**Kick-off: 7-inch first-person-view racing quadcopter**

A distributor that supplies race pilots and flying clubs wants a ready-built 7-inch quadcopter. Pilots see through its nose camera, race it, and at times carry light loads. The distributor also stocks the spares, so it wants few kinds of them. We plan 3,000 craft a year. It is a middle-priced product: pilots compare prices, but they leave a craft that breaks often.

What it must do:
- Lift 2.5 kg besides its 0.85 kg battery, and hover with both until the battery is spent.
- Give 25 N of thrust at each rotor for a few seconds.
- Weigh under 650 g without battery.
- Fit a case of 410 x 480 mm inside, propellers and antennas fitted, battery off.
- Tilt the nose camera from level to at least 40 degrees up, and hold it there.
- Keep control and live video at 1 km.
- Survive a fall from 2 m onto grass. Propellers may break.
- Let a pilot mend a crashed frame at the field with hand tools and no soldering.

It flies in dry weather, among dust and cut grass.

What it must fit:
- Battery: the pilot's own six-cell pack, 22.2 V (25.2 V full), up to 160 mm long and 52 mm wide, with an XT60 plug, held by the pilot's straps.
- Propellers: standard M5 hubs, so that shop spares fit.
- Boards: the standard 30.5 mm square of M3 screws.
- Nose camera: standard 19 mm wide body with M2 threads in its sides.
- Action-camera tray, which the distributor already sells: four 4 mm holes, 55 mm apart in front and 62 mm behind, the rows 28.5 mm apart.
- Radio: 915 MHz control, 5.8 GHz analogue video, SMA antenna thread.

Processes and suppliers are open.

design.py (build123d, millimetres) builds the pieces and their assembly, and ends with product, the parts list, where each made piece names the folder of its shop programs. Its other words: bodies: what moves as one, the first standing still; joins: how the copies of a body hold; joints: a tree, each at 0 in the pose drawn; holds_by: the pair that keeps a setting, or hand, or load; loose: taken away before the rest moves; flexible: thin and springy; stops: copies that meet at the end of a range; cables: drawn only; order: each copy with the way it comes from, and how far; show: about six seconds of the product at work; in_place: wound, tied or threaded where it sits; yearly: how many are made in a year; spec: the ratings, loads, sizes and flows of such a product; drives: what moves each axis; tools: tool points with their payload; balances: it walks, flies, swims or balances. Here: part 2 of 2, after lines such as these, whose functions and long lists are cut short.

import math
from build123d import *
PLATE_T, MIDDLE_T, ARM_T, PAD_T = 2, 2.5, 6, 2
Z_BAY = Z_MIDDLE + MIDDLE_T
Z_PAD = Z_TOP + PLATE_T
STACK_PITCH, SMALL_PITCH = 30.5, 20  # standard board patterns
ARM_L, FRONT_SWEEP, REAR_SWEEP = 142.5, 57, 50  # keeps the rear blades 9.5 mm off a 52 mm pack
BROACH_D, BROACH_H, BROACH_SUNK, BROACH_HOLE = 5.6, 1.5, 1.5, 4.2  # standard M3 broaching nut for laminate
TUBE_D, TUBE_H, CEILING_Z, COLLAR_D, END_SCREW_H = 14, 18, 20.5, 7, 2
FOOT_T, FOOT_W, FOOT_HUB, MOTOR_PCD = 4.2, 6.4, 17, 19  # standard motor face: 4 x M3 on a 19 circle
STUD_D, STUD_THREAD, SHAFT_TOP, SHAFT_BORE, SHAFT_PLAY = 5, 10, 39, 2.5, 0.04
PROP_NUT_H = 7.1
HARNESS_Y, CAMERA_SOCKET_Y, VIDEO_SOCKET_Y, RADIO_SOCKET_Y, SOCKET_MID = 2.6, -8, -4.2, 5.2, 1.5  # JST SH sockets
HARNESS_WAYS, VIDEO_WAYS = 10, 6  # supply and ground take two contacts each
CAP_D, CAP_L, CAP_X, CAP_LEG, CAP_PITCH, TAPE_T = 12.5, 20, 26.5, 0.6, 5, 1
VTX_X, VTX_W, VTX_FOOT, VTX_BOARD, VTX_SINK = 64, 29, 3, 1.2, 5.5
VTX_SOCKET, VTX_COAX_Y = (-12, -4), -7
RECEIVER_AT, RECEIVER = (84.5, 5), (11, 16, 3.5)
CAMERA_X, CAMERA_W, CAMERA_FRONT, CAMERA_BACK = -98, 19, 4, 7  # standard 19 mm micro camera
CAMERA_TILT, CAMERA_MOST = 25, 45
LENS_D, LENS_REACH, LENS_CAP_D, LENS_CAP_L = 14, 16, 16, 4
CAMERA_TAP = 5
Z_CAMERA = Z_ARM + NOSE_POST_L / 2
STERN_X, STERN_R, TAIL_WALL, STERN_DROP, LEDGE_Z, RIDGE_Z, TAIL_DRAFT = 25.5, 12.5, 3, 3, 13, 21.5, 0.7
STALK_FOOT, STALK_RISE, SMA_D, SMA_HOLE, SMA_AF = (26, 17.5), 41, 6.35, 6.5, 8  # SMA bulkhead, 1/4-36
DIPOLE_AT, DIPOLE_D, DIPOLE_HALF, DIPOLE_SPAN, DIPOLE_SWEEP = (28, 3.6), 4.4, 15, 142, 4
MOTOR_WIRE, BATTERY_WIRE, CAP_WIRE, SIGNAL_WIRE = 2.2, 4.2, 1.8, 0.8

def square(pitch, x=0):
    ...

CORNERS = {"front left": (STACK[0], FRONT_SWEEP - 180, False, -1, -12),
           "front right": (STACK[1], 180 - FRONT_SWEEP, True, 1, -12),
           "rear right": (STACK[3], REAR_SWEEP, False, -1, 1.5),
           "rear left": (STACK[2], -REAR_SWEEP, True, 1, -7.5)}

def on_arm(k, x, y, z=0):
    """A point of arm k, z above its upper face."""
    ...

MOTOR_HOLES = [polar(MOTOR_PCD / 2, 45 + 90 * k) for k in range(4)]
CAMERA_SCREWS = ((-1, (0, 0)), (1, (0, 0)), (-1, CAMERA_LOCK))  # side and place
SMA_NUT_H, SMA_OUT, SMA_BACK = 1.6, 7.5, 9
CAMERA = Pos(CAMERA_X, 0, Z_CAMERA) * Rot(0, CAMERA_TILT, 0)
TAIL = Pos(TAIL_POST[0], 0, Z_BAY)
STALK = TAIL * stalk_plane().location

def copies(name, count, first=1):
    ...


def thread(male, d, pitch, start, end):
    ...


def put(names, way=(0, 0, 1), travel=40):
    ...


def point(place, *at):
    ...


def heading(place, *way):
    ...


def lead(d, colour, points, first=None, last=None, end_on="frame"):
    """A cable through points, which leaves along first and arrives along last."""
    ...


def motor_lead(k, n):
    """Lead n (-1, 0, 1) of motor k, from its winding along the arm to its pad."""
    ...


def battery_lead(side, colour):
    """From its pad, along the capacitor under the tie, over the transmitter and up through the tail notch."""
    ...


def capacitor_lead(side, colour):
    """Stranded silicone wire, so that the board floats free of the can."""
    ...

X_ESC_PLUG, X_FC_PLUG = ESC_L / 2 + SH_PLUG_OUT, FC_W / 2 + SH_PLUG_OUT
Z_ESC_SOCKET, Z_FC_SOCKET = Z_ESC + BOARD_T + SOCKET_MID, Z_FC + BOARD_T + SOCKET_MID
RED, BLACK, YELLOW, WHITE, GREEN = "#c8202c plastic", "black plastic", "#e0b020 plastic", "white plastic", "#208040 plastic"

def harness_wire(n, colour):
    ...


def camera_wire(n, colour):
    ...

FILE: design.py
def transmitter_wire(n, colour):
    y = n - (VIDEO_WAYS - 1) / 2
    return lead(SIGNAL_WIRE, colour, [(X_FC_PLUG, y + VIDEO_SOCKET_Y, Z_FC_SOCKET), (32, y - 3, Z_FC_SOCKET + 1.5), (46, y + VTX_SOCKET[1], Z_FC_SOCKET + 1),
                                      (VTX_X + VTX_SOCKET[0], y + VTX_SOCKET[1], Z_BAY + VTX_FOOT + VTX_BOARD + 4)], (1, 0, 0), (0, 0, -1))


def receiver_wire(n, colour):
    y = n - 1.5
    return lead(SIGNAL_WIRE, colour, [(X_FC_PLUG, y + RADIO_SOCKET_Y, Z_FC_SOCKET), (38, y + 3, Z_FC_SOCKET + 1.5), (60, y + 2, 24), (76, y + 4, 23.6),
                                      (RECEIVER_AT[0] - 1, y + RECEIVER_AT[1], Z_BAY + TAPE_T + RECEIVER[2])], (1, 0, 0), (0.3, 0, -1))


DOWN = (0, 0, -1)
MOTOR_FIXED, MOTOR_TURNING = ("Motor base", "Stator", "Winding"), ("Shaft", "Bell", "Flux ring")
PROPELLERS = ["Propeller CW-1", "Propeller CCW-1", "Propeller CW-2", "Propeller CCW-2"]
CARBON = {"material": "carbon-fibre laminate", "finish": "#29292b plastic"}
NYLON = {"material": "PA6-GF30", "finish": "#303036 plastic"}
TPU = {"material": "TPU", "finish": "#161617 plastic"}
SH_PLUG = {"material": "PA6", "finish": "white plastic", "grams": 0.1}
MOTOR = "brushless outrunner motor 2811, 1300 KV, 25.2 V 45 A, 0.33 N m peak, M5 shaft, dynamically balanced"
FPV_CAMERA = "FPV camera 19 mm, 1200 TVL, 5 V 0.6 W, with lens and plug"
PIGTAIL = "SMA bulkhead socket on an MMCX pigtail"
ANTENNA = "5.8 GHz circular antenna 2.5 dBi, SMA, 86 long"
XT60 = "XT60H male plug 60 A with sheath"
SMA_PITCH = 25.4 / 36
STALK_WAY = heading(STALK, 0, 0, 1)
BACK_WAY = tuple(-v for v in STALK_WAY)
LOOK = heading(CAMERA, -1, 0, 0)
FULL_SPEED = 21500 * 6  # degrees a second


def spin(turns, seconds, **more):
    return {"move": {**{name: 360 * turns * corner[3] for name, corner in CORNERS.items()}, **more}, "seconds": seconds, "steady": True}


product = {
    "name": "7-inch FPV quadcopter",
    "yearly": 3000,
    "pieces": {
        "Lower plate": {"folder": "lower_plate", **CARBON},
        "Middle plate": {"folder": "middle_plate", **CARBON},
        "Top plate": {"folder": "top_plate", **CARBON},
        "Arm": {"folder": "arm", **CARBON},
        "Battery pad": {"folder": "battery_pad", "material": "rubber", "finish": "#232323 rubber"},
        "Standoff": {"folder": "standoff", "material": "aluminium 6061-T6", "finish": "aluminium"},
        "Nose standoff": {"folder": "nose_standoff", "material": "aluminium 6061-T6", "finish": "aluminium"},
        "Camera cheek": {"folder": "camera_cheek", **TPU},
        "Tail mount": {"folder": "tail_mount", **TPU},
        "Propeller CW": {"folder": "propeller_cw", **NYLON},
        "Propeller CCW": {"folder": "propeller_ccw", **NYLON},
        "Speed controller": {"folder": "speed_controller", "material": "FR4", "finish": "black plastic"},
        "Flight controller": {"folder": "flight_controller", "material": "FR4", "finish": "black plastic"},
        "Motor base": {"bought": MOTOR, "material": "aluminium", "finish": "black anodised", "grams": 8.1,
                       "threads": [thread(False, 3, 0.5, (x, y, 0), (x, y, FOOT_T)) for x, y in MOTOR_HOLES]},
        "Stator": {"bought": MOTOR, "material": "electrical steel", "finish": "#2c3830 paint", "grams": 19.8},
        "Winding": {"bought": MOTOR, "material": "copper", "finish": "#2a1a12 paint", "grams": 12.9},
        "Bell": {"bought": MOTOR, "material": "aluminium", "finish": "black anodised", "grams": 3.6},
        "Flux ring": {"bought": MOTOR, "material": "steel", "finish": "#161617 paint", "grams": 17.8},
        "Shaft": {"bought": MOTOR, "material": "stainless steel", "finish": "stainless steel", "grams": 7.7,
                  "threads": [thread(True, STUD_D, 0.8, (0, 0, SHAFT_TOP - STUD_THREAD), (0, 0, SHAFT_TOP))]},
        "Motor screw": {"bought": "ISO7380 M3x10"},
        "Plate screw": {"bought": "ISO7380 M3x8", "finish": "zinc steel"},
        "Arm screw": {"bought": "ISO7380 M3x12"},
        "Standoff screw": {"bought": "ISO7380 M3x16"},
        "Stack screw": {"bought": "button head screw M3 x 30, class 10.9, threaded to the head", "material": "steel", "finish": "zinc steel", "grams": 1.5,
                        "threads": [thread(True, 3, 0.5, (0, 0, 0), (0, 0, -30))]},
        "Transmitter screw": {"bought": "ISO4762 M2x6"},
        "Camera screw": {"bought": "ISO4762 M2x8"},
        "Camera washer": {"bought": "DIN137 M2", "finish": "blackened steel"},
        "Press nut": {"bought": "knurled broaching nut M3 for laminate, KF2 type", "material": "steel", "finish": "zinc steel", "grams": 0.3,
                      "threads": [thread(False, 3, 0.5, (0, 0, -BROACH_SUNK), (0, 0, BROACH_H))]},
        "Stack nut": {"bought": "ISO10511 M3"},
        "Propeller nut": {"bought": "flanged nylon-insert lock nut M5, DIN 6926", "material": "steel", "finish": "zinc steel", "grams": 2,
                          "threads": [thread(False, STUD_D, 0.8, (0, 0, 0), (0, 0, PROP_NUT_H))]},
        "Grommet": {"bought": "silicone anti-vibration grommet M3 for 1.6 boards", "material": "silicone", "finish": "#b8203a rubber", "grams": 0.15},
        "Arm wrap": {"bought": "adhesive cloth tape 19 wide", "material": "fabric", "finish": "#1b1b1b rubber", "grams": 0.3},
        "Foam tape": {"bought": "double-sided foam tape 1 mm", "material": "foam", "finish": "black rubber", "grams": 0.1},
        "Capacitor": {"bought": "low-ESR electrolytic capacitor 1000 uF 35 V, 12.5 x 20", "material": "aluminium", "finish": "#20201c plastic", "grams": 4},
        "Cable tie": {"bought": "cable tie 2.5 x 100, nylon, 80 N", "material": "PA6", "finish": "black plastic", "grams": 0.3, "flexible": True},
        "Harness plug": {"bought": f"JST SH plug, {HARNESS_WAYS} ways", **SH_PLUG},
        "Camera lead plug": {"bought": "JST SH plug, 3 ways", **SH_PLUG},
        "Video lead plug": {"bought": f"JST SH plug, {VIDEO_WAYS} ways", **SH_PLUG},
        "Radio lead plug": {"bought": "JST SH plug, 4 ways", **SH_PLUG},
        "Battery plug": {"bought": XT60, "material": "PA6", "finish": "#f0b030 plastic", "grams": 4},
        "Plug sheath": {"bought": XT60, "material": "PA6", "finish": "#4a4a4c plastic", "grams": 1},
        "Video transmitter": {"bought": "video transmitter 5.8 GHz, 2.5 W out, 9 V 1.5 A in, with heat sink", "material": "aluminium", "finish": "#4a4234 paint", "grams": 15,
                              "threads": [thread(False, 2, 0.4, (x, y, 0), (x, y, 5)) for x, y in square(SMALL_PITCH)]},
        "Receiver": {"bought": "915 MHz radio receiver 5 V 0.5 W, sleeved", "material": "FR4", "finish": "black plastic", "grams": 1.5},
        "Camera": {"bought": FPV_CAMERA, "material": "ABS", "finish": "black plastic", "grams": 7,
                   "threads": [thread(False, 2, 0.4, (x, side * CAMERA_W / 2, z), (x, side * (CAMERA_W / 2 - CAMERA_TAP), z)) for side, (x, z) in CAMERA_SCREWS]},
        "Camera plug": {"bought": FPV_CAMERA, "material": "PA6", "finish": "white plastic", "grams": 0.2},
        "Lens cap": {"bought": "lens cap for a 14 mm lens", "material": "silicone", "finish": "#1a1a1a rubber", "grams": 0.4},
        "SMA socket": {"bought": PIGTAIL, "material": "brass", "finish": "brass", "grams": 3, "threads": [thread(True, SMA_D, SMA_PITCH, (0, 0, -TAIL_WALL), (0, 0, SMA_OUT))]},
        "SMA nut": {"bought": "SMA panel nut 1/4-36", "material": "brass", "finish": "brass", "grams": 0.3, "threads": [thread(False, SMA_D, SMA_PITCH, (0, 0, 0), (0, 0, SMA_NUT_H))]},
        "SMA plug": {"bought": ANTENNA, "material": "brass", "finish": "brass", "grams": 2, "threads": [thread(False, SMA_D, SMA_PITCH, (0, 0, SMA_OUT - 4.5), (0, 0, SMA_OUT))]},
        "Video antenna": {"bought": ANTENNA, "material": "PC", "finish": "black plastic", "grams": 6},
        "Dipole": {"bought": "915 MHz T dipole antenna with U.FL lead", "material": "PVC", "finish": "black plastic", "grams": 3},
    },
    "bodies": {
        "frame": ["Lower plate-1"],
        **{f"{name} rotor": [f"{piece}-{k + 1}" for piece in (*MOTOR_TURNING, "Propeller nut")] + [PROPELLERS[k]] for k, name in enumerate(CORNERS)},
        "camera": ["Camera-1", "Camera plug-1", *copies("Camera screw", 3), *copies("Camera washer", 3)],
        "lens cap": ["Lens cap-1"],
    },
    "joins": [
        *[[c, "Middle plate-1", "press"] for c in copies("Press nut", 8)],
        *[[f"Arm wrap-{n}", f"Arm-{n}", "glue"] for n in range(1, 5)],
        ["Battery pad-1", "Top plate-1", "glue"], *[[c, "Middle plate-1", "glue"] for c in copies("Foam tape", 2)],
        ["Receiver-1", "Foam tape-1", "glue"], ["Capacitor-1", "Foam tape-2", "glue"], ["Dipole-1", "Tail mount-1", "snap"], ["Cable tie-1", "Middle plate-1", "tie"],
    ],
    "joints": [
        *[{"name": name, "type": "hinge", "on": "frame", "moves": f"{name} rotor", "at": on_arm(k, ARM_L, 0, TUBE_H / 2), "axis": [0, 0, 1]} for k, name in enumerate(CORNERS)],
        {"name": "camera tilt", "type": "hinge", "on": "frame", "moves": "camera", "at": [CAMERA_X, 0, Z_CAMERA], "axis": [0, 1, 0],
         "range": [-CAMERA_TILT, CAMERA_MOST - CAMERA_TILT], "holds_by": ["Camera cheek-1", "Camera-1"]},
        {"name": "uncap", "type": "slide", "on": "camera", "moves": "lens cap", "at": point(CAMERA, -LENS_REACH, 0, 0), "axis": LOOK, "range": [0, 20], "loose": True},
    ],
    "stops": [{"joint": "camera tilt", "at": at, "between": ["Camera screw-3", "Camera cheek-1"]} for at in (-CAMERA_TILT, CAMERA_MOST - CAMERA_TILT)],
    "drives": [{"joint": name, "by": [f"Stator-{k + 1}", f"Flux ring-{k + 1}"], "rated": 0.15, "peak": 0.33, "speed": FULL_SPEED} for k, name in enumerate(CORNERS)],
    "tools": [{"on": "Battery pad-1", "at": [0, 0, Z_PAD + PAD_T], "payload_kg": 3.35}],
    "balances": True,
    # VBAT  6S pack through the XT60, 22.2 V (25.2 full), 60 A for good, 170 A in bursts: 12 AWG leads to the speed controller, 18 AWG on to the capacitor;
    #       a surge diode on each board stands off 26 V, and the chips on this rail bear 40 V (switches), 60 V (step-downs) and 110 V (current sense)
    #       each motor: one of the speed controller's four bridges, 20 A for good, 60 A for seconds, by three 18 AWG leads; speed is sensed by back-EMF on the same leads
    #       flight controller, 1.6 A at most: 10-wire harness (VBAT and ground twice each, current, a spare, four motor commands, which also carry the speeds back)
    # GATE  9 V step-down on the speed controller, 0.2 A: gate drivers; from it 3.3 V for the four commutation processors
    # 9 V   step-down on the flight controller, 2 A: video transmitter, 1.5 A, 6 wires (9 V and ground twice each, video, control); coax on to the SMA socket
    # 5 V   step-down on the flight controller, 2 A: camera, 3 wires; receiver, 4 wires, with coax to the dipole; 3.3 V for processor and gyro
    # Pack  the pilot's own, and unfused as on all such craft: the flight controller measures its voltage and current, warns on the video, and cuts the throttle back to 60 A after a few seconds above it
    # Stop  the pilot disarms by radio, the failsafe cuts the throttle when the link is lost, and pulling the XT60 isolates
    "cables": [
        *[motor_lead(k, n) for k in range(4) for n in (-1, 0, 1)],
        *[wire(side, colour) for wire in (battery_lead, capacitor_lead) for side, colour in ((-1, "#c8202c rubber"), (1, "black rubber"))],
        *[harness_wire(n, colour) for n, colour in enumerate((RED, RED, BLACK, BLACK, YELLOW, GREEN, WHITE, WHITE, WHITE, WHITE))],
        *[camera_wire(n, colour) for n, colour in enumerate((RED, BLACK, YELLOW))],
        *[transmitter_wire(n, colour) for n, colour in enumerate((RED, RED, BLACK, BLACK, YELLOW, GREEN))],
        *[receiver_wire(n, colour) for n, colour in enumerate((RED, BLACK, WHITE, GREEN))],
        lead(1.8, "#8a6a48 plastic", [(VTX_X + VTX_W / 2 + 3, VTX_COAX_Y, Z_BAY + VTX_FOOT + VTX_BOARD + 1.4), (98, -2, 18), point(STALK, 0, 0, -SMA_BACK)], (1, 0, 0), STALK_WAY),
        lead(1.2, BLACK, [(RECEIVER_AT[0] + RECEIVER[0] / 2, 5, Z_BAY + TAPE_T + 2), (101, 3, 15), point(TAIL, DIPOLE_AT[0] - 7, 0, DIPOLE_AT[1])], (1, 0, 0), (1, 0, 0)),
    ],
    "order": [
        put("Lower plate-1"), put(copies("Standoff screw", 4), DOWN), *[put(c) for c in copies("Arm", 4)],  # the four standoff screws pilot the arms and the middle plate
        {"group": "middle plate", "steps": [put("Middle plate-1"), put(copies("Press nut", 8))]}, put("@middle plate"),
        put(copies("Standoff", 6)), put(copies("Arm screw", 4), DOWN), put(copies("Stack screw", 4), DOWN),
        put(copies("Nose standoff", 2)), put(copies("Plate screw", 4), DOWN),
        *[put([f"{piece}-{n}" for piece in MOTOR_FIXED + MOTOR_TURNING]) for n in range(1, 5)], put(copies("Motor screw", 16), DOWN),
        {"group": "speed controller", "steps": [put("Speed controller-1"), put(copies("Grommet", 4))]}, put("@speed controller"),
        put(copies("Foam tape", 2)), put("Capacitor-1"),
        {"group": "flight controller", "steps": [put("Flight controller-1"), put(copies("Grommet", 4, 5))]}, put("@flight controller"),
        put(copies("Stack nut", 4)), put([*copies("Harness plug", 2), "Camera lead plug-1"], (-1, 0, 0), 15), {"put": ["Video lead plug-1", "Radio lead plug-1"], "path": [[4, 0, 0], [0, 0, 20]]},
        put("Video transmitter-1"), put(copies("Transmitter screw", 4), DOWN), put("Receiver-1"),
        {"group": "camera", "steps": [put(["Camera-1", "Camera plug-1"]), put("Camera cheek-1", (0, -1, 0)), put("Camera cheek-2", (0, 1, 0)),
                                      put(["Camera washer-1", "Camera washer-3"], (0, -1, 0)), put("Camera washer-2", (0, 1, 0)),
                                      put(["Camera screw-1", "Camera screw-3"], (0, -1, 0)), put("Camera screw-2", (0, 1, 0))]}, put("@camera"),
        {"group": "tail", "steps": [put("Tail mount-1"), put("SMA socket-1", BACK_WAY), put("SMA nut-1", STALK_WAY), put("Dipole-1", DOWN)]}, put("@tail"),
        put(["SMA plug-1", "Video antenna-1"], STALK_WAY), put(["Battery plug-1", "Plug sheath-1"]),
        {"put": ["Cable tie-1"], "in_place": "tied"}, {"put": copies("Arm wrap", 4), "in_place": "wound"},
        put("Top plate-1"), put(copies("Plate screw", 8, 5)), put("Battery pad-1"), put("Lens cap-1", LOOK),
        put(PROPELLERS), put(copies("Propeller nut", 4)),
    ],
    "show": [{"move": {"camera tilt": -CAMERA_TILT}, "seconds": 0.6}, {"move": {"camera tilt": 10}, "seconds": 0.6}, spin(1, 1.2), spin(4, 1.4), spin(11, 2.2)],
    "spec": {"grams": 650,
             "volts": 22.2,
             "loads": [{"on": f"Motor base-{n}", "newtons": 25, "way": [0, 0, 1]} for n in range(1, 5)]},  # full thrust
}
